A maker of hobby drone kits needs a bare frame for an 8-inch long-range FPV quadcopter. It sells worldwide through online shops to pilots, clubs and college courses. Customers build the kit with one hex key and add their own motors, electronics, camera and battery. They fly over rough, damp ground and break arms, so an arm must be replaceable with the flight boards left in place.

The maker is a small sheet-cutting and turning shop. It has no extraction for conductive or glass-fibre dust, and one fitter does all the bench work.

| Need | Target or limit |
|---|---|
| Volume | 5,000 kits a year |
| Works cost | US$30 at most |
| Frame mass, with screws | 290 g at most |
| Carrying case, frame without battery or propellers | 380 × 320 × 65 mm |
| Propellers | four, 203 mm; 10 mm or more between discs; nothing in their sweep |
| Thrust | 25 N per motor |
| Motor rise at full thrust | 3 mm at most |
| Take-off mass | up to 1.8 kg |
| Battery | up to 0.9 kg, 150 × 50 × 50 mm, strapped on |
| Motors | M3 on a 19 mm circle or 16 mm square; body 35 mm across |
| Flight boards | M3 on 30.5 or 20 mm squares |
| Video transmitter | M2 on a 25.5 or 20 mm square; the small one is 30 × 30 mm |
| Camera | 20 mm wide, 30 g, M2 side screws, tilt to 45° |
| Aerials | video: SMA socket, 6.35 mm thread, 20 g; radio: two 3 mm tubes |
| Radio receiver | up to 20 × 10 mm |
| Action camera | fixing points for a mount near the nose |

---

**1. What full thrust does to the frame**

Four rotors give 100 N. On 1.8 kg that is 56 m/s², so a 0.9 kg battery presses on its seat with 50 N and a 30 g camera pulls with 1.7 N. The hard case is the arm: 25 N at the end of a long, thin lever.

**2. Rotors set wide, so the body fits between them**

A square of 214 mm sides would space the discs, but would leave only 11 mm between left and right, and the blades would sweep over the body. I keep 214 mm fore and aft and widen the pairs to 264 mm at the rear and 290 mm at the front. The side gap between discs is 214.4 − 203.2 = 11.2 mm, and the motor diagonal is 350 mm.

A 264 mm square would also clear the body, but it lengthens the arms by 9 to 11 mm, and rise grows with the cube of length. The wider front pair makes room for the action-camera lugs, which clear the discs by 5 mm. A 50 mm wide battery centred over the flight boards clears them by 13 mm.

**3. One storey of electronics, with a step in its floor**

The battery pad ends 48 mm above the ground. Another 20 mm storey would reach 68 mm and miss the case, so the electronics lie in a row: transmitter bays at nose and tail, flight boards between.

Two full-length lower plates would add roughly 20 g. Instead, the main plate runs from the middle to the tail above the arms, and the bottom plate from the middle to the nose below them. Both clamp the arm roots. The step gives 30 mm of height over the main plate and 39 mm at the nose, where the camera needs room to tilt.

**4. Carbon for the arms, phenolic for the plates**

Carbon laminate is the natural choice for stiffness. The shop cannot extract its dust, nor that of glass laminate, and carbon sheet costs many times more than phenolic. Phenolic laminate routes cleanly and suits the price, so the three plates use it. The arms need the stiffness, so they are carbon, bought ready-cut to keep its dust out of the shop.

The arms are 6 mm thick and widen toward the root, which keeps the stress below 30 MPa. The weakest section of the front arm is at the centre-post screw: 6 × 25 × 129 / (19.7 × 6²) = 27 MPa. Even phenolic, with a bending strength of roughly 100 MPa, would stand that.

Stiffness decides. In 6 mm phenolic I estimate 7.3 mm of motor rise with a rigid root, against the 3 mm allowed. Two other remedies lose:

- Phenolic 8 mm thick: 7.3 × (6/8)³ = 3.1 mm, still over the target, and 37 g heavier, which takes the frame to 298 g.
- Aluminium 4 mm thick: about 2.8 mm, but the frame passes 290 g, and a crash leaves the arm bent.

Carbon laminate 6 mm thick has about 50 GPa along the arm against 8 for phenolic: 7.3 × 8/50 = 1.2 mm with a rigid root. That leaves 1.8 mm for flex in the clamped root, where the rise at 25 N has still to be measured. Carbon adds roughly 12 g, which makes the frame 261 + 12 = 273 g; the price has still to be worked out against the US$30.

Carbon also calms the arm. With 70 g at its end, a phenolic one would ring near 35 Hz and need gentle settings in the flight controller; carbon on a rigid root rings near 35 × √(50/8) = 88 Hz. Root flex lowers that: at the full 3 mm of rise it would be 35 × √(7.3/3) = 55 Hz, so whether the settings must stay gentle is still to be tested.

**5. Arms that come out past the boards**

Two screws hold each root, one into a press nut and one into a centre post. The roots butt on the centre lines. A 3.4 mm fork, open toward the middle, straddles the board screw, so an arm slides outward once its own two screws are out and the others are slackened. Both faces are alike, so one front arm and one rear arm serve both sides.

Each motor pad has slots covering both M3 patterns. Its tip reaches 27 mm beyond the axis, nearly 10 mm past the motor body.

**6. Posts and screws**

Four aluminium centre posts tie the lower plates to the top plate. The tail posts are stock M3 × 30 round spacers. The nose needs 39 mm, so those are turned to the same 6 mm diameter. All 24 screws are M3 button heads with a 2 mm key. Press-nut flanges sit on the deck side, so tightening from below pulls them home.

**7. Soft holders that need no screws of their own**

The camera brackets and antenna cage are TPU, which gives in a knock. Their sleeves have 5.8 mm bores stretched over 6 mm posts, a strain of 0.2/5.8 = 3%, and are shut in between the plates. Printing would take perhaps two hours a set, or 10,000 machine-hours a year. That volume pays for moulds.

The cage carries the receiver behind the decks, where it adds no storey. Its aerial tubes climb at 46° and cross into the plan of the rear discs only 19 mm above their mouths.

**8. Battery seat and wiring**

The top plate is 2 mm thick and 46 mm wide between its wider post seats. With 50 N spread along the 129 mm pad, the 76 mm span between posts sees about 280 N mm. Across the windows, 25 mm of width is left: 6 × 280 / (25 × 2²) = 17 MPa. The 3 mm foam pad stands 1.35 mm above the screw heads.

The battery lead leaves through the round tail notch. Motor leads run along the arms and enter at the open sides. Small holes round both transmitter bays take cable ties.

**Making**

- Arms: 6 mm carbon laminate, bought cut, drilled and countersunk, with fibres running along the arm.
- Three plates: routed phenolic laminate, with rounded inside corners for the cutter.
- Centre and nose posts: turned from 6061-T6 bar, tapped at both ends.
- Cage and brackets: injection-moulded TPU. The cage's tube holders are drilled in a jig, since their skewed axes would need two more slides.
- Battery pad: die-cut self-adhesive foam.
- Bought: tail posts, press nuts and stainless screws.

**Assembly**

1. The fitter presses eight nuts into the main plate.
2. Put four M3 × 16 screws up through the bottom plate and rest it on their heads.
3. Drop on the arms, left ones turned over, then the main plate.
4. Spin on the centre posts. Add the arm and board screws from below.
5. Fit the tail and nose posts, then push on the cage and brackets.
6. Fit the top plate with eight screws, then the pad. Screws get thread locker and 0.6 N m.

To change a holder, take off the top plate and slide the holder up its posts.

**Check against the brief**

| Target | Verdict |
|---|---|
| 5,000 a year | To be tested: router and bench hours |
| Works cost | Not costed, and the carbon arms still need a price; served by phenolic plates, arms shared left and right, moulds and stock spacers |
| Mass | Not yet shown: 273 g on estimated piece masses is only 17 g under the 290 g limit, so a kit must be weighed |
| Case | Met for the bare frame: 337 × 282 × 57 mm in 380 × 320 × 65 mm; aerial tubes that rise over 20 mm above their mouths must come out, and a video aerial too long for the case must be unscrewed |
| Discs | Gap open: 11.2 mm as drawn, against 10 mm, but play at the root screws could swing a motor by 0.2/13.6 × 129 = 1.9 mm, and how far the butting roots limit that has to be worked out, and if the gap can fall under 10 mm, the motors must be set further apart; 5 mm clear of the plates in plan; aerials passing over or under them to be tested |
| 25 N thrust | Met on arm stress, 27 MPa where even phenolic bears roughly 100; the clamped plates to be tested |
| Motor rise | To be tested: 1.2 mm by estimate with a rigid root, which leaves 1.8 mm for root flex |
| Battery, 1.8 kg take-off | Met on plate stress, 17 MPa of roughly 100; strap hold to be tested |
| Motors, boards, transmitters | Fit met; boards on the 20 mm square need loose nuts, as only the 30.5 mm square has press nuts |
| Camera | Met for a 20 mm square body: 5 mm over the bottom plate at 45° |
| Aerials, receiver | Fit met; grip in heat and vibration to be tested |
| Action camera | Fixing points met: four 4.8 mm holes; room for the mount in front of a 150 mm battery to be tested |
| One key, arm change | Met for the screws; the round posts have no flats and the press nuts only a knurl in phenolic, so whether both hold at 0.6 N m and against thread locker is to be tested |
| Damp ground | To be tested: cut laminate edges take up water, and carbon joined through the screws to aluminium posts and zinc-plated nuts can corrode them; sealed edges and anodised posts aren't in the model yet |

**Weak spots still open**

- Carbon conducts, so a motor lead chafed through on an arm can short. Pilots must sleeve the leads and keep bare joints off the arms; the maker has still to be asked to pack sleeving and a warning.
- Carbon arms are much stronger than the phenolic plates that clamp them, so a hard knock may crack a plate before an arm. A new main plate means taking out the flight boards; which part breaks first is to be tested, and if it is the plate, that must be made thicker.
- The nose is the weakest part in a crash; I estimate it breaks at about 85 N on its posts. If the maker wants more, the bottom plate must be thicker or wider there.
- Only sleeve grip stops the brackets turning until a camera ties them together.
- A 30 mm transmitter in the nose has just 2.5 mm to the brackets, and under 1 mm to a camera tilted 45° if it stands 19 mm tall.
- The cage is thick where tube holder, web and sleeve meet, and may sink there unless the mould cores it out.

design.py (build123d, millimetres) builds the pieces and their assembly, and ends with product, the parts list, where each made piece names the folder of its shop programs. Its other words: bodies: what moves as one, the first standing still; joins: how the copies of a body hold; joints: a tree, each at 0 in the pose drawn; holds_by: the pair that keeps a setting, or hand, or load; order: each copy with the way it comes from, and how far; show: about six seconds of the product at work; carries: the load of its use; yearly: how many are made in a year; spec: the ratings, loads, sizes and flows of such a product; tools: tool points with their payload.

FILE: design.py
"""8-inch FPV quadcopter frame kit, sold without motors or electronics. The nose is +y, the right side +x."""
import math

from build123d import *


# Outlines are lists of corners (x, y, corner radius); a half outline is mirrored about its centre line.

# Materials
LAMINATE = "phenolic laminate"
ARM_LAMINATE = "carbon fibre laminate"  # bought ready-cut, fibres along the arm
SOFT = "TPU"  # 95 Shore A, black; moulded, as the yearly number calls for
POST_ALLOY = "aluminium 6061-T6"
PAD_FOAM = "foam"  # closed-cell, self-adhesive

# Screws (ISO 7380 M3) and press nuts
M3 = 3
M3_PITCH = 0.5
M3_CLEAR = 3.2
M2_CLEAR, M2_MOULDED = 2.2, 2.4
HEAD_D, HEAD_H, HEAD_RIM, HEAD_CROWN_D = 5.7, 1.65, 0.25, 2.6
KEY_AF, KEY_DEPTH, TIP_CHAMFER = 2, 1.1, 0.35
SHORT_SCREW = 8
ARM_SCREW, POST_SCREW, STACK_SCREW = 12, 16, 35
LEAD_IN = 0.3  # on the side of each screw hole that the screw comes from
NUT_D, NUT_H = 6.3, 1.5
NUT_SEAT, NUT_SHANK = 4.2, 2.5
NUT_KNURL_D = NUT_SEAT + 0.05

# Layers, from the floor up
ARM_T, MAIN_T, TOP_T, PAD_T = 6, 3, 2, 3
BOTTOM_T = 2.5
DECK_GAP = 30
NOSE_GAP = ARM_T + MAIN_T + DECK_GAP
BOTTOM_Z = HEAD_H
ARM_Z = BOTTOM_Z + BOTTOM_T
MAIN_Z = ARM_Z + ARM_T
DECK_Z = MAIN_Z + MAIN_T
TOP_Z = DECK_Z + DECK_GAP
PAD_Z = TOP_Z + TOP_T

# Places on the right side
FRONT_MOTOR, FRONT_ANGLE = (145, 100), 32.5
REAR_MOTOR, REAR_ANGLE = (132, -114), -40
NOSE_POST, FRONT_POST, REAR_POST, TAIL_POST = (21.5, 126), (32.5, 36), (30, -40), (19, -110.5)
FRONT_NUT, REAR_NUT = (30.5, 22.5), (30, -22)
STACK_Y = 2
STACK_PITCH = 30.5  # standard flight controller square, M3
MINI_STACK_PITCH = 20  # standard small flight controller square, M3
VIDEO_PITCH = 25.5  # standard video transmitter square in the tail bay, M2
MINI_VIDEO_PITCH = 20  # standard small square in the nose bay, M2
MINI_VIDEO_Y = 78  # a 30 x 30 transmitter ends 2.5 short of the camera brackets at any height

# Arms: x runs outward from the motor's axis
MOTOR_BORE = 8
MOTOR_CIRCLE, MOTOR_SQUARE = 19, 16  # standard M3 motor patterns: the 19 circle of 28 mm stators, and the 16 square
MOTOR_PAD = [(-22, 5.8, 20), (-8.5, 13.7, 4), (0, 9.8, 7), (8.5, 13.7, 4)]
ARM_TIP = (31.5, 0, 4.5)
TIP_WINDOW = [(9.8, 0, 1.5), (17.3, 5, 3), (27, 0, 2.6), (17.3, -5, 3)]
# Shanks: where the taper turns into the flare, on the +y and the -y flank
FRONT_SHANK = [(-80, 6.7, 200)], [(-105, -7.7, 200)]
REAR_SHANK = [(-110, 8.2, 200)], [(-100, -7.9, 150)]
WAIST_X = 26.5
# Roots, in the frame's coordinates: the flank at the post and the flank at the waist
FRONT_ROOT = [(33, 43.5, 20), (23, 40, 6), (9, 24, 10)], [(30, 14.5, 16)]
REAR_ROOT = [(31, -46.3, 15), (24.5, -42, 6), (9, -21, 10)], [(29, -12, 16)]
ROOT_PLAY, ROOT_BUTT, ROOT_MOUTH, ROOT_R = 0.1, 18, 7, 1  # butting faces and fork
FORK_W = 3.4

# Lower plates
CLAMP_FLANK = [(35, -44.8, 4.5), (35, -20, 14), (23.5, 0, 24), (35.5, 20, 14), (37.5, 41, 4.5)]
MAIN_OUTLINE = [(12, -98, 9), (14.5, -115, 3.5), (23.5, -115, 4.4), (23.5, -108, 4), (18, -102.5, 4), (23.5, -94.5, 4), (18.3, -88, 6),
                (18.3, -66, 6), (23.5, -59.5, 4), (17, -52.5, 4), (22.5, -43, 7), *CLAMP_FLANK, (28, 40.5, 4), (23, 33.5, 5)]
BOTTOM_OUTLINE = [(8, -19, 8), (25, -43.5, 5), *CLAMP_FLANK, (18.3, 42, 7), (18.3, 60, 6), (23, 66.5, 4), (18.3, 73, 6),  # rear edge
                  (18.3, 94, 6), (23, 101, 4), (17.5, 108, 6), (18.3, 115, 8), (28, 125.5, 4.6), (20, 133, 4.6), (12, 118.5, 8)]
VENT_L, VENT_W, VENT_R = 12.6, 8.4, 2.5
TAIL_VENTS_Y = (-50.5, -64.5, -78.5)
NOSE_VENTS_Y = (52, 66, 83, 100)
TAIL_BAY_Y, NOSE_BAY_Y = -77, 84.5
TIE_PITCH, TIE_D = 35.5, 2.5  # holes for ties in the lobes round each bay
NOSE_TIE = (11, 96)
CENTRE_HOLE = 10
SIGHT_X, SIGHT_D = 20, 2.2  # over the joint between front and rear arm

# Top plate
TOP_OUTLINE = [(13.5, -115, 3), (23.3, -115, 4.5), (23.3, -99.5, 6), (18, -93, 6), (18, -55, 12), (26, -46, 6), (35.5, -44.5, 4.5),
               (34.5, -35, 4), (27, -34.5, 3), (23.2, -29, 5), (23.2, -21.5, 2), (27.5, -18, 1.8), (23.2, -14.5, 2), (23.2, 23, 8),
               (29, 29.5, 6), (37.5, 31.5, 4.5), (37, 41, 4), (28, 40.5, 4), (23.2, 44.5, 3), (23.2, 64.5, 4), (41.6, 65.7, 6), (41.6, 78.3, 6),
               (30.5, 78.8, 6), (24.5, 86, 8), (27, 96, 7), (39.5, 102.5, 6), (23.3, 133.5, 4.2), (15.8, 126.5, 3.5), (24.8, 109, 4),
               (15, 92, 10), (7, 86.5, 8)]
LEAD_NOTCH_R = 13.5
LUGS, LUG_HOLE = [(35.5, 72), (31, 104.5)], 4.8  # for an action camera's mount
NOSE_HOLE_Y, NOSE_HOLE = 78, 5
NOSE_WINDOW_Y, NOSE_WINDOW = 63.5, (11, 13.5, 2)
NOSE_SLOT = [(18.3, 42.5, 1.5), (18.3, 63, 2), (11.6, 68.8, 1.5), (11.6, 49.5, 2)]
NOSE_EYE = [(8.5, 76.5, 2), (14.5, 73, 2), (22, 82, 1.5), (13, 84.8, 3), (8.5, 81, 2)]
# Chevron windows: inner x, outer x, y of the first one's forward tip
SMALL_CHEVRON, LARGE_CHEVRON = (4.3, 12.8, -72), (5.8, 17.3, -4)
CHEVRON_L, CHEVRON_PITCH, CHEVRON_COUNT, CHEVRON_R = 10.5, 23.2, 3, (1.5, 3)

# Battery pad
PAD_OUTLINE = [(0, -63, 2), (14.5, -76.5, 2.5), (16.5, -68, 6), (16.5, -54, 10), (22, -46, 8), (23.5, -37, 8), (21, -29.5, 10),
               (21, 23, 10), (26.5, 34, 3), (22, 39.5, 4), (15.5, 41, 6), (0, 55.5, 3)]

# Posts
POST_END_D, POST_WAIST_D, POST_END_L, POST_TAPER_L = 6.5, 5, 5, 2
SPACER_D, SPACER_EDGE = 6, 0.2  # stock M3 round spacers at the tail; the longer nose posts are turned to match
POST_CHAMFER = 0.3
TAP_DRILL, THREAD_DEPTH, DRILL_DEPTH, DRILL_POINT = 2.5, 7, 9, 118

# Sleeves of the TPU holders
SLEEVE_D = 9.4
SLEEVE_GRIP, SLEEVE_LEAD, SLEEVE_END_PLAY = 0.2, 0.6, 0.2  # a sleeve is stretched over its post
SLEEVE_BORE = SPACER_D - SLEEVE_GRIP
CAGE_SLEEVE_H, BRACKET_SLEEVE_H = DECK_GAP - SLEEVE_END_PLAY, NOSE_GAP - SLEEVE_END_PLAY

# Antenna cage: y from the tail posts, z from the deck
CAGE_WALL = 2.6
DRAFT = 1  # degrees
CAGE_FRONT = -5.5
# Sections of the shell: z, half width, rear y, corner radius
CAGE_ROWS = [(0, 16, -40.6, 10), (6, 15.8, -40.3, 9.5), (12, 15.6, -39.6, 8.5), (17, 15.4, -37.5, 7), (23, 15.2, -33.1, 5.5),
             (29, 15, -28.3, 4.5), (35, 14.8, -23.5, 4.5)]
CAGE_WEB = [(11.5, -8.2, 0), (19.2, -4.6, 0), (19.2, 0, 0), (14.8, 1, 0), (11.5, -5, 0)]  # fills the crease behind the sleeve
CAGE_WINDOW = [(-22.5, 2.8, 1), (-8.3, 2.8, 1), (-9.8, 21.8, 1.2), (-17, 16.5, 14), (-22.5, 7.5, 4)]
CHIN_NOTCH = [(6.8, 0, 0), (6, 5, 3.5)]
TRAY_FLOOR_Z, LIP_Y, LIP_TOP_Z = 27.6, -22.4, 33.6
TRAY_BASE_Z = TRAY_FLOOR_Z - CAGE_WALL
CROWN = [(5, 29.2, 1), (7.3, LIP_TOP_Z, 3), (13.4, LIP_TOP_Z, 2.5), (15.8, 28.5, 0)]  # from behind: the notch, and a rounded lip
TRAY_W, TRAY_WALL, TRAY_EDGE_R = 20.2, 3.7, 1.4  # takes a radio receiver of up to 20 x 10, taped to its floor
TRAY_SIDE = [(-5.8, 26, 0), (-6.1, 40, 3), (-11, 44.5, 2.5), (-21, 32.6, 2.5), (-23.2, 32.6, 0), (-23.2, 26, 0)]
TRAY_FRONT, TRAY_TOP_Z, BAR_EDGE_R = -9.2, 42.8, 1
TRAY_WINDOW_W, TRAY_WINDOW_Z, TRAY_WINDOW_R = 18.4, (28.8, 40.6), 1.5
FACE_CENTRE, FACE_SLOPE, FACE_HOLE_DEPTH = (-33, 23.2), 50, 8
SMA_HOLE = 6.5  # SMA bulkhead socket, 6.35 over its thread
KIDNEY_R, KIDNEY_W, KIDNEY_FROM, KIDNEY_ARC = 9.2, 5.4, -14, -44
AERIAL_D, AERIAL_GRIP, AERIAL_MOUTH = 3, 0.1, 4.2  # standard 3 mm antenna tube, or the arm of a T aerial
AERIAL_BORE = AERIAL_D - AERIAL_GRIP
TUBE_MOUTH, TUBE_SPLAY, TUBE_RISE = (20.4, -12.1, 31.2), 43, 46
TUBE_D, TUBE_L = 6.6, 12.5
TUBE_SEAT, WIRE_HOLE, WIRE_HOLE_L = 10, 2, 20  # the tube stops on a shoulder, and only its wire goes on
BOSS_AT, BOSS_X, BOSS_D = (-32.4, 7.8), 17.8, 7.2
RING_EDGE_R, NICK_D = 0.6, 3

# Camera brackets: x and y from the nose post, z from the bottom plate
CAMERA_W = 20  # micro camera, M2 side screws
CHEEK_GAP, CHEEK_T, CHEEK_FRONT, CHEEK_TOP = 22.4, 3, -10, NOSE_GAP - 1
CHEEK = [(CHEEK_FRONT, 0, 0), (CHEEK_FRONT, CHEEK_TOP, 0), (-24.5, CHEEK_TOP, 3), (-26, 26, 10), (-31, 18, 6), (-25, 0, 3)]
WEB_WINDOW_Z, WEB_WINDOW_R, WEB_WINDOW_W = (7, 23), 8.5, 4.5
CAMERA_Y = -18
CAMERA_Z, CAMERA_LAND_W = 19, 7  # a camera clears the bottom plate up to 45 degrees of tilt
CAMERA_SLOT_Z, CAMERA_SLOT_L = 27.5, 10

# Ratings
ROTOR_THRUST = 25  # newtons
BATTERY_KG, TAKE_OFF_KG = 0.9, 1.8
BATTERY_LOAD = 4 * ROTOR_THRUST * BATTERY_KG / TAKE_OFF_KG  # newtons on the pad at full thrust

SIDES = (1, -1)
UP, DOWN = (0, 0, 1), (0, 0, -1)
ON_FLOOR = (Align.CENTER, Align.CENTER, Align.MIN)
LEAN = math.tan(math.radians(DRAFT))


def both_sides(*places):
    return [(side * x, y) for x, y in places for side in SIDES]


def square(pitch, y):
    return both_sides((pitch / 2, y + pitch / 2), (pitch / 2, y - pitch / 2))


def upright(places, z):
    return [Location((x, y, z)) for x, y in places]


def from_below(places, z):
    return [Location((x, y, z), (180, 0, 0)) for x, y in places]


def flipped(corners):
    return [(-x, y, r) for x, y, r in reversed(corners)]


def whole(half):
    return half + flipped([corner for corner in half if corner[0]])


def rounded(corners):
    """A flat face through corners (x, y, radius)."""
    with BuildSketch() as face:
        Polygon(*[corner[:2] for corner in corners], align=None)
        for x, y, radius in corners:
            if radius:
                fillet(face.vertices().sort_by_distance((x, y, 0))[0], radius)
    return face.sketch


CENTRE_POSTS = both_sides(FRONT_POST, REAR_POST)
TAIL_POSTS, NOSE_POSTS = both_sides(TAIL_POST), both_sides(NOSE_POST)
ARM_NUTS = both_sides(FRONT_NUT, REAR_NUT)
STACK_SCREWS = square(STACK_PITCH, STACK_Y)
SCREW_HOLE = M3_CLEAR / 2, M3_CLEAR / 2 + LEAD_IN, None, 90  # radius, radius of the lead-in, through, its angle
AERIAL_HOLE = AERIAL_BORE / 2, AERIAL_MOUTH / 2


def arm(motor, angle, shank, root, post, nut):
    """A solid flat arm, lying as on the right side. Both faces are alike, so it is turned over for the left."""
    way = math.copysign(1, angle)

    def on_arm(x, y, *radius):
        place = Vector(x - motor[0], y - motor[1]).rotate(Axis.Z, -angle)
        return (place.X, place.Y, *radius)

    def from_stack(x, y, *radius):
        return on_arm(x, STACK_Y + way * y, *radius)

    butt = [from_stack(ROOT_PLAY, ROOT_BUTT, ROOT_R), from_stack(ROOT_PLAY, ROOT_MOUTH, ROOT_R),
            from_stack(ROOT_MOUTH, ROOT_PLAY, ROOT_R), from_stack(WAIST_X, ROOT_PLAY, ROOT_R)]
    inboard = [on_arm(*c) for c in root[0]] + butt + [on_arm(*c) for c in root[1]]
    pad = [(x, -y, r) for x, y, r in MOTOR_PAD] + [ARM_TIP] + MOTOR_PAD[::-1]
    slot_from, slot_to = MOTOR_CIRCLE / 2, MOTOR_SQUARE / math.sqrt(2)
    fork_end, centre = Vector(from_stack(STACK_PITCH / 2, STACK_PITCH / 2)), Vector(from_stack(0, 0))
    screws = [on_arm(*post), on_arm(*nut)]
    with BuildPart() as part:
        with BuildSketch():
            add(rounded(pad + shank[0] + inboard[::int(way)] + shank[1]))
            add(rounded(TIP_WINDOW), mode=Mode.SUBTRACT)
            with PolarLocations((slot_from + slot_to) / 2, 4, start_angle=45):
                SlotCenterToCenter(slot_to - slot_from, M3_CLEAR, mode=Mode.SUBTRACT)
            SlotCenterPoint(centre, fork_end, FORK_W, mode=Mode.SUBTRACT)
        extrude(amount=ARM_T)
        Hole(MOTOR_BORE / 2)
        with Locations(from_below(screws, 0) + upright(screws, ARM_T)):
            CounterSinkHole(*SCREW_HOLE)
    return part.part


def make_front_arm():
    return arm(FRONT_MOTOR, FRONT_ANGLE, FRONT_SHANK, FRONT_ROOT, FRONT_POST, FRONT_NUT)


def make_rear_arm():
    return arm(REAR_MOTOR, REAR_ANGLE, REAR_SHANK, REAR_ROOT, REAR_POST, REAR_NUT)


def lower_plate(half_outline, vents_y, video_holes, ties):
    """What both lower plates have: the outline, cooling slots, a bay for a video transmitter, the small stack's holes and the hole between them."""
    with BuildSketch() as face:
        add(rounded(whole(half_outline)))
        with Locations([(0, y) for y in vents_y]):
            RectangleRounded(VENT_L, VENT_W, VENT_R, mode=Mode.SUBTRACT)
        for places, d in ((video_holes, M2_CLEAR), (ties, TIE_D), (square(MINI_STACK_PITCH, STACK_Y), M3_CLEAR), ([(0, STACK_Y)], CENTRE_HOLE)):
            with Locations(places):
                Circle(d / 2, mode=Mode.SUBTRACT)
    return face.sketch


def make_main_plate():
    with BuildPart() as part:
        extrude(lower_plate(MAIN_OUTLINE, TAIL_VENTS_Y, square(VIDEO_PITCH, TAIL_BAY_Y), square(TIE_PITCH, TAIL_BAY_Y)), MAIN_T, dir=UP)
        with Locations(from_below(CENTRE_POSTS + TAIL_POSTS, 0)):
            CounterSinkHole(*SCREW_HOLE)
        with Locations(ARM_NUTS + STACK_SCREWS):
            Hole(NUT_SEAT / 2)
        with Locations(both_sides((SIGHT_X, STACK_Y))):
            Hole(SIGHT_D / 2)
    return part.part


def make_bottom_plate():
    ties = square(TIE_PITCH, NOSE_BAY_Y) + both_sides(NOSE_TIE)
    with BuildPart() as part:
        extrude(lower_plate(BOTTOM_OUTLINE, NOSE_VENTS_Y, square(MINI_VIDEO_PITCH, MINI_VIDEO_Y), ties), BOTTOM_T, dir=UP)
        with Locations(from_below(CENTRE_POSTS + NOSE_POSTS + ARM_NUTS + STACK_SCREWS, 0)):
            CounterSinkHole(*SCREW_HOLE)
    return part.part


def chevrons():
    """The corners of the slanted windows of top plate and pad, from the tail forward."""
    windows, (sharp, blunt) = [], CHEVRON_R
    for inner, outer, first in (SMALL_CHEVRON, LARGE_CHEVRON):
        for k in range(CHEVRON_COUNT):
            tip, sweep = first + k * CHEVRON_PITCH, outer - inner
            right = [(inner, tip, sharp), (inner, tip - CHEVRON_L, blunt), (outer, tip - CHEVRON_L - sweep, sharp), (outer, tip - sweep, blunt)]
            windows += [right, flipped(right)]
    return windows


def make_top_plate():
    with BuildPart() as part:
        with BuildSketch():
            add(rounded(whole([(LEAD_NOTCH_R, TAIL_POST[1] + LEAD_NOTCH_R, LEAD_NOTCH_R - 0.5), *TOP_OUTLINE])))
            for window in (*chevrons(), NOSE_SLOT, flipped(NOSE_SLOT), NOSE_EYE, flipped(NOSE_EYE)):
                add(rounded(window), mode=Mode.SUBTRACT)
            with Locations((0, NOSE_WINDOW_Y)):
                RectangleRounded(*NOSE_WINDOW, mode=Mode.SUBTRACT)
        extrude(amount=TOP_T)
        with Locations(upright(CENTRE_POSTS + TAIL_POSTS + NOSE_POSTS, TOP_T)):
            CounterSinkHole(*SCREW_HOLE)
        with Locations(both_sides(*LUGS)):
            Hole(LUG_HOLE / 2)
        with Locations((0, NOSE_HOLE_Y)):
            Hole(NOSE_HOLE / 2)
    return part.part


def pad_windows():
    """The pad ends short of the rearmost pair of windows."""
    return chevrons()[2:]


def make_battery_pad():
    with BuildPart() as part:
        with BuildSketch():
            add(rounded(whole(PAD_OUTLINE)))
            for window in pad_windows():
                add(rounded(window), mode=Mode.SUBTRACT)
        extrude(amount=PAD_T)
    return part.part


def post(length, flank):
    """A turned post with an M3 thread in each end; flank is its outside, from the foot toward the middle."""
    end_r = flank[0][0]
    point = TAP_DRILL / 2 / math.tan(math.radians(DRILL_POINT / 2))
    lower = [(0, DRILL_DEPTH + point), (TAP_DRILL / 2, DRILL_DEPTH), (TAP_DRILL / 2, THREAD_DEPTH), (M3 / 2, THREAD_DEPTH), (M3 / 2, 0),
             (end_r - POST_CHAMFER, 0), *flank]
    with BuildPart() as part:
        with BuildSketch(Plane.XZ):
            Polygon(*lower, *[(r, length - z) for r, z in reversed(lower)], align=None)
        revolve(axis=Axis.Z)
    return part.part


def make_centre_post():
    return post(DECK_GAP, [(POST_END_D / 2, POST_CHAMFER), (POST_END_D / 2, POST_END_L), (POST_WAIST_D / 2, POST_END_L + POST_TAPER_L)])


def make_nose_post():
    return post(NOSE_GAP, [(SPACER_D / 2, POST_CHAMFER)])


def make_tail_post():
    """A stock round spacer, threaded right through."""
    with BuildPart() as part:
        Cylinder(SPACER_D / 2, DECK_GAP, align=ON_FLOOR)
        chamfer(part.edges().filter_by(GeomType.CIRCLE), SPACER_EDGE)
        Hole(M3 / 2)
        chamfer(part.edges().filter_by(GeomType.CIRCLE).sort_by(SortBy.RADIUS)[:2], LEAD_IN)
    return part.part


def sleeve_bore(height):
    """The room for a post, with a lead-in at each end."""
    r = SLEEVE_BORE / 2
    lower = [(0, 0), (r + SLEEVE_LEAD, 0), (r, SLEEVE_LEAD)]
    with BuildPart() as room:
        with BuildSketch(Plane.XZ):
            Polygon(*lower, *[(x, height - z) for x, z in reversed(lower)], align=None)
        revolve(axis=Axis.Z)
    return room.part


def cage_body(wall=0):
    """The cage's skin, or with a wall the room inside it, which is open below and toward the posts."""
    inset = wall / math.sin(math.radians(FACE_SLOPE))
    sections = [Plane.XY.offset(z) * rounded(whole([(half - wall, rear + inset, radius - wall / 2), (half - wall, SLEEVE_D if wall else CAGE_FRONT, 0)]))
                for z, half, rear, radius in CAGE_ROWS]
    with BuildPart() as part:
        loft(sections)
        if wall:
            split(bisect_by=Plane.XY.offset(TRAY_FLOOR_Z - wall), keep=Keep.BOTTOM)
    return part.part


def face_plane():
    return Plane((0, *FACE_CENTRE)).rotated((FACE_SLOPE, 0, 0))


def face_holes():
    """The hole for the video antenna and the two kidney slots round it, on the sloping face."""
    with BuildSketch() as holes:
        Circle(SMA_HOLE / 2)
        with BuildLine(mode=Mode.PRIVATE):
            kidney = CenterArc((0, 0), KIDNEY_R, KIDNEY_FROM, KIDNEY_ARC)
        mirror(SlotArc(kidney, KIDNEY_W), about=Plane.YZ)
    return face_plane() * holes.sketch


def tube_plane(side=1):
    """The mouth of a tube holder; z points out of it."""
    x, y, z = TUBE_MOUTH
    splay, rise = math.radians(side * TUBE_SPLAY), math.radians(TUBE_RISE)
    return Plane((side * x, y, z), x_dir=(math.cos(splay), math.sin(splay), 0),
                 z_dir=(math.cos(rise) * math.sin(splay), -math.cos(rise) * math.cos(splay), math.sin(rise)))


def boss_plane():
    return Plane((BOSS_X, *BOSS_AT), z_dir=(1, 0, 0))


def ring(d, length):
    """A round holder for an aerial, below its mouth at z = 0."""
    with BuildPart() as part:
        with BuildSketch(Plane.XZ):
            add(rounded([(0, 0, 0), (0, -length, 0), (d / 2 + length * LEAN, -length, 0), (d / 2, 0, RING_EDGE_R)]))
        revolve(axis=Axis.Z)
    return part.part


def tray_side():
    """The right wall of the tray, with a rounded rim."""
    inner, outer, foot, rise = TRAY_W / 2, TRAY_W / 2 + TRAY_WALL, TRAY_SIDE[0][1], DECK_GAP
    with BuildPart() as part:
        extrude(Plane.YZ * rounded(TRAY_SIDE), 2 * outer, dir=(1, 0, 0))
        with BuildSketch(Plane.XZ):
            Polygon((inner, foot), (outer, foot), (outer - rise * LEAN, foot + rise), (inner + rise * LEAN, foot + rise), align=None)
        extrude(amount=DECK_GAP, mode=Mode.INTERSECT)
        flanks = part.faces().sort_by(Axis.X)
        fillet([edge for face in (flanks[0], flanks[-1]) for edge in face.edges() if edge.center().Z > TRAY_FLOOR_Z + CAGE_WALL], TRAY_EDGE_R)
    return part.part


def tray_window():
    low, high = TRAY_WINDOW_Z
    with BuildSketch(Plane.XZ.offset(-TRAY_FRONT)) as window:
        with Locations((0, (low + high) / 2)):
            RectangleRounded(TRAY_WINDOW_W, high - low, TRAY_WINDOW_R)
    return window.sketch


def cage_moulding():
    """The cage as it leaves the mould, its tube holders still solid."""
    post_x, rear = TAIL_POST[0], CAGE_ROWS[0][2]
    lean = (TRAY_TOP_Z - TRAY_BASE_Z) * LEAN
    front_wall = [(TRAY_FRONT, TRAY_BASE_Z, 0), (TRAY_FRONT, TRAY_TOP_Z, BAR_EDGE_R), (TRAY_FRONT - CAGE_WALL + lean, TRAY_TOP_Z, BAR_EDGE_R),
                  (TRAY_FRONT - CAGE_WALL, TRAY_BASE_Z, 0)]
    above_floor = [(LIP_Y, TRAY_FLOOR_Z, 1), (0, TRAY_FLOOR_Z, 0), (0, TRAY_TOP_Z, 0), (LIP_Y - lean, TRAY_TOP_Z, 0)]
    with BuildPart() as part:
        # the shell; it ends in the tray's floor and two rounded lips
        add(cage_body())
        extrude(Plane.XZ * rounded(whole([*CROWN, (CROWN[-1][0], TRAY_TOP_Z, 0)])), -rear, dir=(0, -1, 0), mode=Mode.SUBTRACT)
        extrude(Plane.YZ * rounded(above_floor), post_x, dir=(1, 0, 0), both=True, mode=Mode.SUBTRACT)
        with Locations((0, TRAY_FRONT, 0)):
            Box(TRAY_W, -TRAY_FRONT, DECK_GAP, align=(Align.CENTER, Align.MIN, Align.MIN), mode=Mode.SUBTRACT)
        # the tray's walls, and the window for the receiver's lead
        add(tray_side())
        extrude(Plane.YZ * rounded(front_wall), (TRAY_W + TRAY_WALL) / 2, dir=(1, 0, 0))
        extrude(tray_window(), CAGE_WALL, dir=(0, -1, 0), mode=Mode.SUBTRACT)
        # the boss for a crosswise aerial, the splayed tube holder, and the sleeve on its web
        add(boss_plane() * ring(BOSS_D, BOSS_D))
        add(tube_plane() * ring(TUBE_D, TUBE_L))
        extrude(rounded(CAGE_WEB), TRAY_FLOOR_Z, dir=UP)
        with Locations((post_x, 0)):
            Cylinder(SLEEVE_D / 2, CAGE_SLEEVE_H, align=ON_FLOOR)
            add(sleeve_bore(CAGE_SLEEVE_H), mode=Mode.SUBTRACT)
        # the room inside, windows and holes
        add(cage_body(CAGE_WALL), mode=Mode.SUBTRACT)
        extrude(Plane.YZ * rounded(CAGE_WINDOW), post_x, dir=(1, 0, 0), mode=Mode.SUBTRACT)
        extrude(Plane.XZ * rounded(whole(CHIN_NOTCH)), -rear, dir=(0, -1, 0), mode=Mode.SUBTRACT)
        with BuildSketch(Plane.YZ):
            with Locations((BOSS_AT[0], 0)):
                Circle(NICK_D / 2)
        extrude(amount=post_x, mode=Mode.SUBTRACT)
        extrude(face_holes(), FACE_HOLE_DEPTH, both=True, mode=Mode.SUBTRACT)
        with Locations(boss_plane()):
            CounterSinkHole(*AERIAL_HOLE, BOSS_D, 90)
        # the left side is the right side's mirror image
        split(bisect_by=Plane.YZ)
        mirror(about=Plane.YZ)
    return part.part


def make_antenna_cage():
    with BuildPart() as part:
        add(cage_moulding())
        with Locations(*[tube_plane(side) for side in SIDES]):
            CounterSinkHole(*AERIAL_HOLE, TUBE_SEAT, 90)
            Hole(WIRE_HOLE / 2, WIRE_HOLE_L)
    return part.part


def bracket_knee():
    """Where the middles of web and cheek meet."""
    return Vector((CHEEK_GAP + CHEEK_T) / 2 - NOSE_POST[0], CHEEK_FRONT)


def make_right_camera_bracket():
    knee = bracket_knee()
    cheek = Plane.YZ.offset(knee.X - CHEEK_T / 2)
    highest = CAMERA_SLOT_Z + (CAMERA_SLOT_L - M2_MOULDED) / 2
    web = Plane(knee.normalized() * WEB_WINDOW_R, x_dir=knee, z_dir=knee.rotate(Axis.Z, -90))
    with BuildPart() as part:
        # the web, from the post to the cheek
        with BuildSketch():
            SlotCenterPoint(knee / 2, knee, CHEEK_T)
        extrude(amount=CHEEK_TOP)
        with BuildSketch(web):
            with Locations((0, sum(WEB_WINDOW_Z) / 2)):
                SlotOverall(WEB_WINDOW_Z[1] - WEB_WINDOW_Z[0], WEB_WINDOW_W, rotation=90)
        extrude(amount=CHEEK_T, both=True, mode=Mode.SUBTRACT)
        Cylinder(SLEEVE_D / 2, BRACKET_SLEEVE_H, align=ON_FLOOR)
        add(sleeve_bore(BRACKET_SLEEVE_H), mode=Mode.SUBTRACT)
        # the cheek and the land that the camera's screw clamps it to: in the hole, or higher up in the slot
        extrude(cheek * rounded(CHEEK), CHEEK_T, dir=(1, 0, 0))
        with BuildSketch(cheek):
            SlotCenterPoint((CAMERA_Y, (CAMERA_Z + highest) / 2), (CAMERA_Y, highest), CAMERA_LAND_W)
        extrude(amount=(CAMERA_W - CHEEK_GAP) / 2)
        with BuildSketch(cheek):
            with Locations((CAMERA_Y, CAMERA_Z)):
                Circle(M2_MOULDED / 2)
            with Locations((CAMERA_Y, CAMERA_SLOT_Z)):
                SlotOverall(CAMERA_SLOT_L, M2_MOULDED, rotation=90)
        extrude(amount=CHEEK_T, both=True, mode=Mode.SUBTRACT)
    return part.part


def make_left_camera_bracket():
    with BuildPart() as part:
        add(mirror(make_right_camera_bracket(), about=Plane.YZ, mode=Mode.PRIVATE))
    return part.part


def make_screw(length):
    with BuildPart() as part:
        with BuildSketch(Plane.XZ):
            with BuildLine():
                Polyline((HEAD_CROWN_D / 2, HEAD_H), (0, HEAD_H), (0, -length), (M3 / 2 - TIP_CHAMFER, -length), (M3 / 2, TIP_CHAMFER - length),
                         (M3 / 2, 0), (HEAD_D / 2, 0), (HEAD_D / 2, HEAD_RIM))
                RadiusArc((HEAD_CROWN_D / 2, HEAD_H), (HEAD_D / 2, HEAD_RIM), HEAD_D / 2)
            make_face()
        revolve(axis=Axis.Z)
        with BuildSketch(Plane.XY.offset(HEAD_H)):
            RegularPolygon(KEY_AF / 2, 6, major_radius=False)
        extrude(amount=-KEY_DEPTH, mode=Mode.SUBTRACT)
    return part.part


def make_press_nut():
    with BuildPart() as part:
        Cylinder(NUT_D / 2, NUT_H, align=ON_FLOOR)
        Cylinder(NUT_KNURL_D / 2, NUT_SHANK, align=(Align.CENTER, Align.CENTER, Align.MAX))
        chamfer(part.edges().sort_by(Axis.Z)[0], LEAD_IN)
        Hole(M3 / 2)
    return part.part


def arm_places(motor, angle):
    """On the right, and turned over on the left."""
    x, y = motor
    return [Location((x, y, ARM_Z), angle), Location((-x, y, MAIN_Z), 180 - angle) * Rotation(180, 0, 0)]


def copies(name, count):
    return [f"{name}-{k + 1}" for k in range(count)]


def post_threads(length):
    return [{"male": False, "d": M3, "pitch": M3_PITCH, "from": [0, 0, end], "to": [0, 0, inside]}
            for end, inside in ((0, THREAD_DEPTH), (length, length - THREAD_DEPTH))]


if __name__ == "__main__":
    front_arm, rear_arm = make_front_arm(), make_rear_arm()
    centre_post, tail_post, nose_post = make_centre_post(), make_tail_post(), make_nose_post()
    short_screw, arm_screw, post_screw, stack_screw = (make_screw(n) for n in (SHORT_SCREW, ARM_SCREW, POST_SCREW, STACK_SCREW))
    press_nut = make_press_nut()
    assembly = Compound(children=[
        Location((0, 0, BOTTOM_Z)) * make_bottom_plate(),  # Bottom plate-1
        *[place * front_arm for place in arm_places(FRONT_MOTOR, FRONT_ANGLE)],  # Front arm
        *[place * rear_arm for place in arm_places(REAR_MOTOR, REAR_ANGLE)],  # Rear arm
        Location((0, 0, MAIN_Z)) * make_main_plate(),  # Main plate-1
        *[place * press_nut for place in upright(ARM_NUTS + STACK_SCREWS, DECK_Z)],  # Press nut
        *[place * arm_screw for place in from_below(ARM_NUTS, BOTTOM_Z)],  # Arm screw
        *[place * stack_screw for place in from_below(STACK_SCREWS, BOTTOM_Z)],  # Stack screw
        *[place * centre_post for place in upright(CENTRE_POSTS, DECK_Z)],  # Centre post
        *[place * post_screw for place in from_below(CENTRE_POSTS, BOTTOM_Z)],  # Centre post screw
        *[place * tail_post for place in upright(TAIL_POSTS, DECK_Z)],  # Tail post
        *[place * nose_post for place in upright(NOSE_POSTS, ARM_Z)],  # Nose post
        *[place * short_screw for place in from_below(TAIL_POSTS, MAIN_Z) + from_below(NOSE_POSTS, BOTTOM_Z)],  # End post screw
        Location((0, TAIL_POST[1], DECK_Z)) * make_antenna_cage(),  # Antenna cage-1
        Location((*NOSE_POSTS[0], ARM_Z)) * make_right_camera_bracket(),  # Right camera bracket-1
        Location((*NOSE_POSTS[1], ARM_Z)) * make_left_camera_bracket(),  # Left camera bracket-1
        Location((0, 0, TOP_Z)) * make_top_plate(),  # Top plate-1
        *[place * short_screw for place in upright(CENTRE_POSTS + TAIL_POSTS + NOSE_POSTS, PAD_Z)],  # Top screw
        Location((0, 0, PAD_Z)) * make_battery_pad(),  # Battery pad-1
    ])

GRAPHITE, BLACK, STEEL = "#3c3c3e plastic", "#1e2020 plastic", "stainless steel"
ARMS = copies("Front arm", 2) + copies("Rear arm", 2)

product = {
    "name": "8-inch FPV quadcopter frame",
    "yearly": 5000,
    "pieces": {
        "Front arm": {"folder": "front_arm", "material": ARM_LAMINATE, "finish": GRAPHITE},
        "Rear arm": {"folder": "rear_arm", "material": ARM_LAMINATE, "finish": GRAPHITE},
        "Bottom plate": {"folder": "bottom_plate", "material": LAMINATE, "finish": GRAPHITE},
        "Main plate": {"folder": "main_plate", "material": LAMINATE, "finish": GRAPHITE},
        "Top plate": {"folder": "top_plate", "material": LAMINATE, "finish": GRAPHITE},
        "Centre post": {"folder": "centre_post", "material": POST_ALLOY, "finish": "aluminium", "threads": post_threads(DECK_GAP)},
        "Tail post": {"bought": f"aluminium round spacer M3 x {DECK_GAP}, threaded, outside {SPACER_D}", "material": "aluminium", "finish": "aluminium",
                      "grams": 1.8, "threads": [{"male": False, "d": M3, "pitch": M3_PITCH, "from": [0, 0, 0], "to": [0, 0, DECK_GAP]}]},
        "Nose post": {"folder": "nose_post", "material": POST_ALLOY, "finish": "aluminium", "threads": post_threads(NOSE_GAP)},
        "Antenna cage": {"folder": "antenna_cage", "material": SOFT, "finish": BLACK},
        "Right camera bracket": {"folder": "right_camera_bracket", "material": SOFT, "finish": BLACK},
        "Left camera bracket": {"folder": "left_camera_bracket", "material": SOFT, "finish": BLACK},
        "Battery pad": {"folder": "battery_pad", "material": PAD_FOAM, "finish": "black foam"},
        "Press nut": {"bought": "knurled press nut M3", "material": "mild steel S235", "finish": "zinc steel", "grams": 0.4,
                      "threads": [{"male": False, "d": M3, "pitch": M3_PITCH, "from": [0, 0, NUT_H], "to": [0, 0, -NUT_SHANK]}]},
        "Arm screw": {"bought": f"ISO7380 M3x{ARM_SCREW}", "finish": STEEL},
        "Stack screw": {"bought": f"ISO7380 M3x{STACK_SCREW}", "finish": STEEL},
        "Centre post screw": {"bought": f"ISO7380 M3x{POST_SCREW}", "finish": STEEL},
        "End post screw": {"bought": f"ISO7380 M3x{SHORT_SCREW}", "finish": STEEL},
        "Top screw": {"bought": f"ISO7380 M3x{SHORT_SCREW}", "finish": STEEL},
    },
    "bodies": {"frame": ["Bottom plate-1"], "right bracket": ["Right camera bracket-1"], "left bracket": ["Left camera bracket-1"]},
    # Every screw is set with medium thread locker and tightened to 0.6 N m; only its thread is counted as holding it
    "joins": [*[[nut, "Main plate-1", "press"] for nut in copies("Press nut", 8)],
              *[[post, "Antenna cage-1", "press"] for post in copies("Tail post", 2)],  # its soft sleeves are stretched over them
              ["Battery pad-1", "Top plate-1", "glue"]],  # the pad's own adhesive backing
    # A bracket turns all round on its post until the buyer's camera ties the two. Rotors and camera tilt come with the buyer's parts.
    "joints": [
        {"name": "right swivel", "type": "hinge", "on": "frame", "moves": "right bracket", "at": [*NOSE_POSTS[0], ARM_Z], "axis": UP,
         "holds_by": ["Nose post-1", "Right camera bracket-1"]},
        {"name": "left swivel", "type": "hinge", "on": "frame", "moves": "left bracket", "at": [*NOSE_POSTS[1], ARM_Z], "axis": DOWN,
         "holds_by": ["Nose post-2", "Left camera bracket-1"]},
    ],
    "order": [
        {"put": ["Bottom plate-1"]},
        # the plate lies on the heads of the four centre post screws; they pilot the arms, whose butting roots clock each other, and the main deck
        {"put": copies("Centre post screw", 4), "from": DOWN, "travel": 20},
        *[{"put": [name], "from": UP, "travel": 20} for name in ARMS],
        {"group": "main deck", "steps": [{"put": ["Main plate-1"]}, {"put": copies("Press nut", 8), "from": UP, "travel": 10}]},
        {"put": ["@main deck"], "from": UP, "travel": 20},
        # the posts are spun on, and hold the layers together for the other screws
        {"put": copies("Centre post", 4), "from": UP, "travel": 30},
        {"put": copies("Arm screw", 4), "from": DOWN, "travel": 20},
        {"put": copies("Stack screw", 4), "from": DOWN, "travel": 40},
        {"put": copies("Tail post", 2) + copies("Nose post", 2), "from": UP, "travel": 45},
        {"put": copies("End post screw", 4), "from": DOWN, "travel": 20},
        {"put": ["Antenna cage-1"], "from": UP, "travel": 40},
        {"put": ["Right camera bracket-1", "Left camera bracket-1"], "from": UP, "travel": 45},
        {"put": ["Top plate-1"], "from": UP, "travel": 20},
        {"put": copies("Top screw", 8), "from": UP, "travel": 15},
        {"put": ["Battery pad-1"], "from": UP, "travel": 15},
    ],
    "show": [{"move": {"right swivel": angle, "left swivel": angle}, "seconds": 3} for angle in (180, 0)],
    "carries": [{"on": ["Battery pad-1"], "newtons": BATTERY_LOAD}],
    "tools": [{"on": "Battery pad-1", "at": [0, STACK_Y, PAD_Z + PAD_T], "payload_kg": BATTERY_KG}],
    "spec": {
        "grams": 273,
        "loads": [{"on": name, "newtons": ROTOR_THRUST, "way": UP, "at": [x, y, MAIN_Z]}
                  for name, (x, y) in zip(ARMS, both_sides(FRONT_MOTOR, REAR_MOTOR))],
        "mates": [["Main plate-1", f"holes {STACK_PITCH}"], ["Main plate-1", f"holes {MINI_STACK_PITCH}"],
                  ["Main plate-1", f"holes {VIDEO_PITCH}"], ["Bottom plate-1", f"holes {MINI_VIDEO_PITCH}"],
                  *[[name, pattern] for name in ARMS for pattern in (f"PCD {MOTOR_CIRCLE}", f"holes {MOTOR_SQUARE}")]],
    },
}
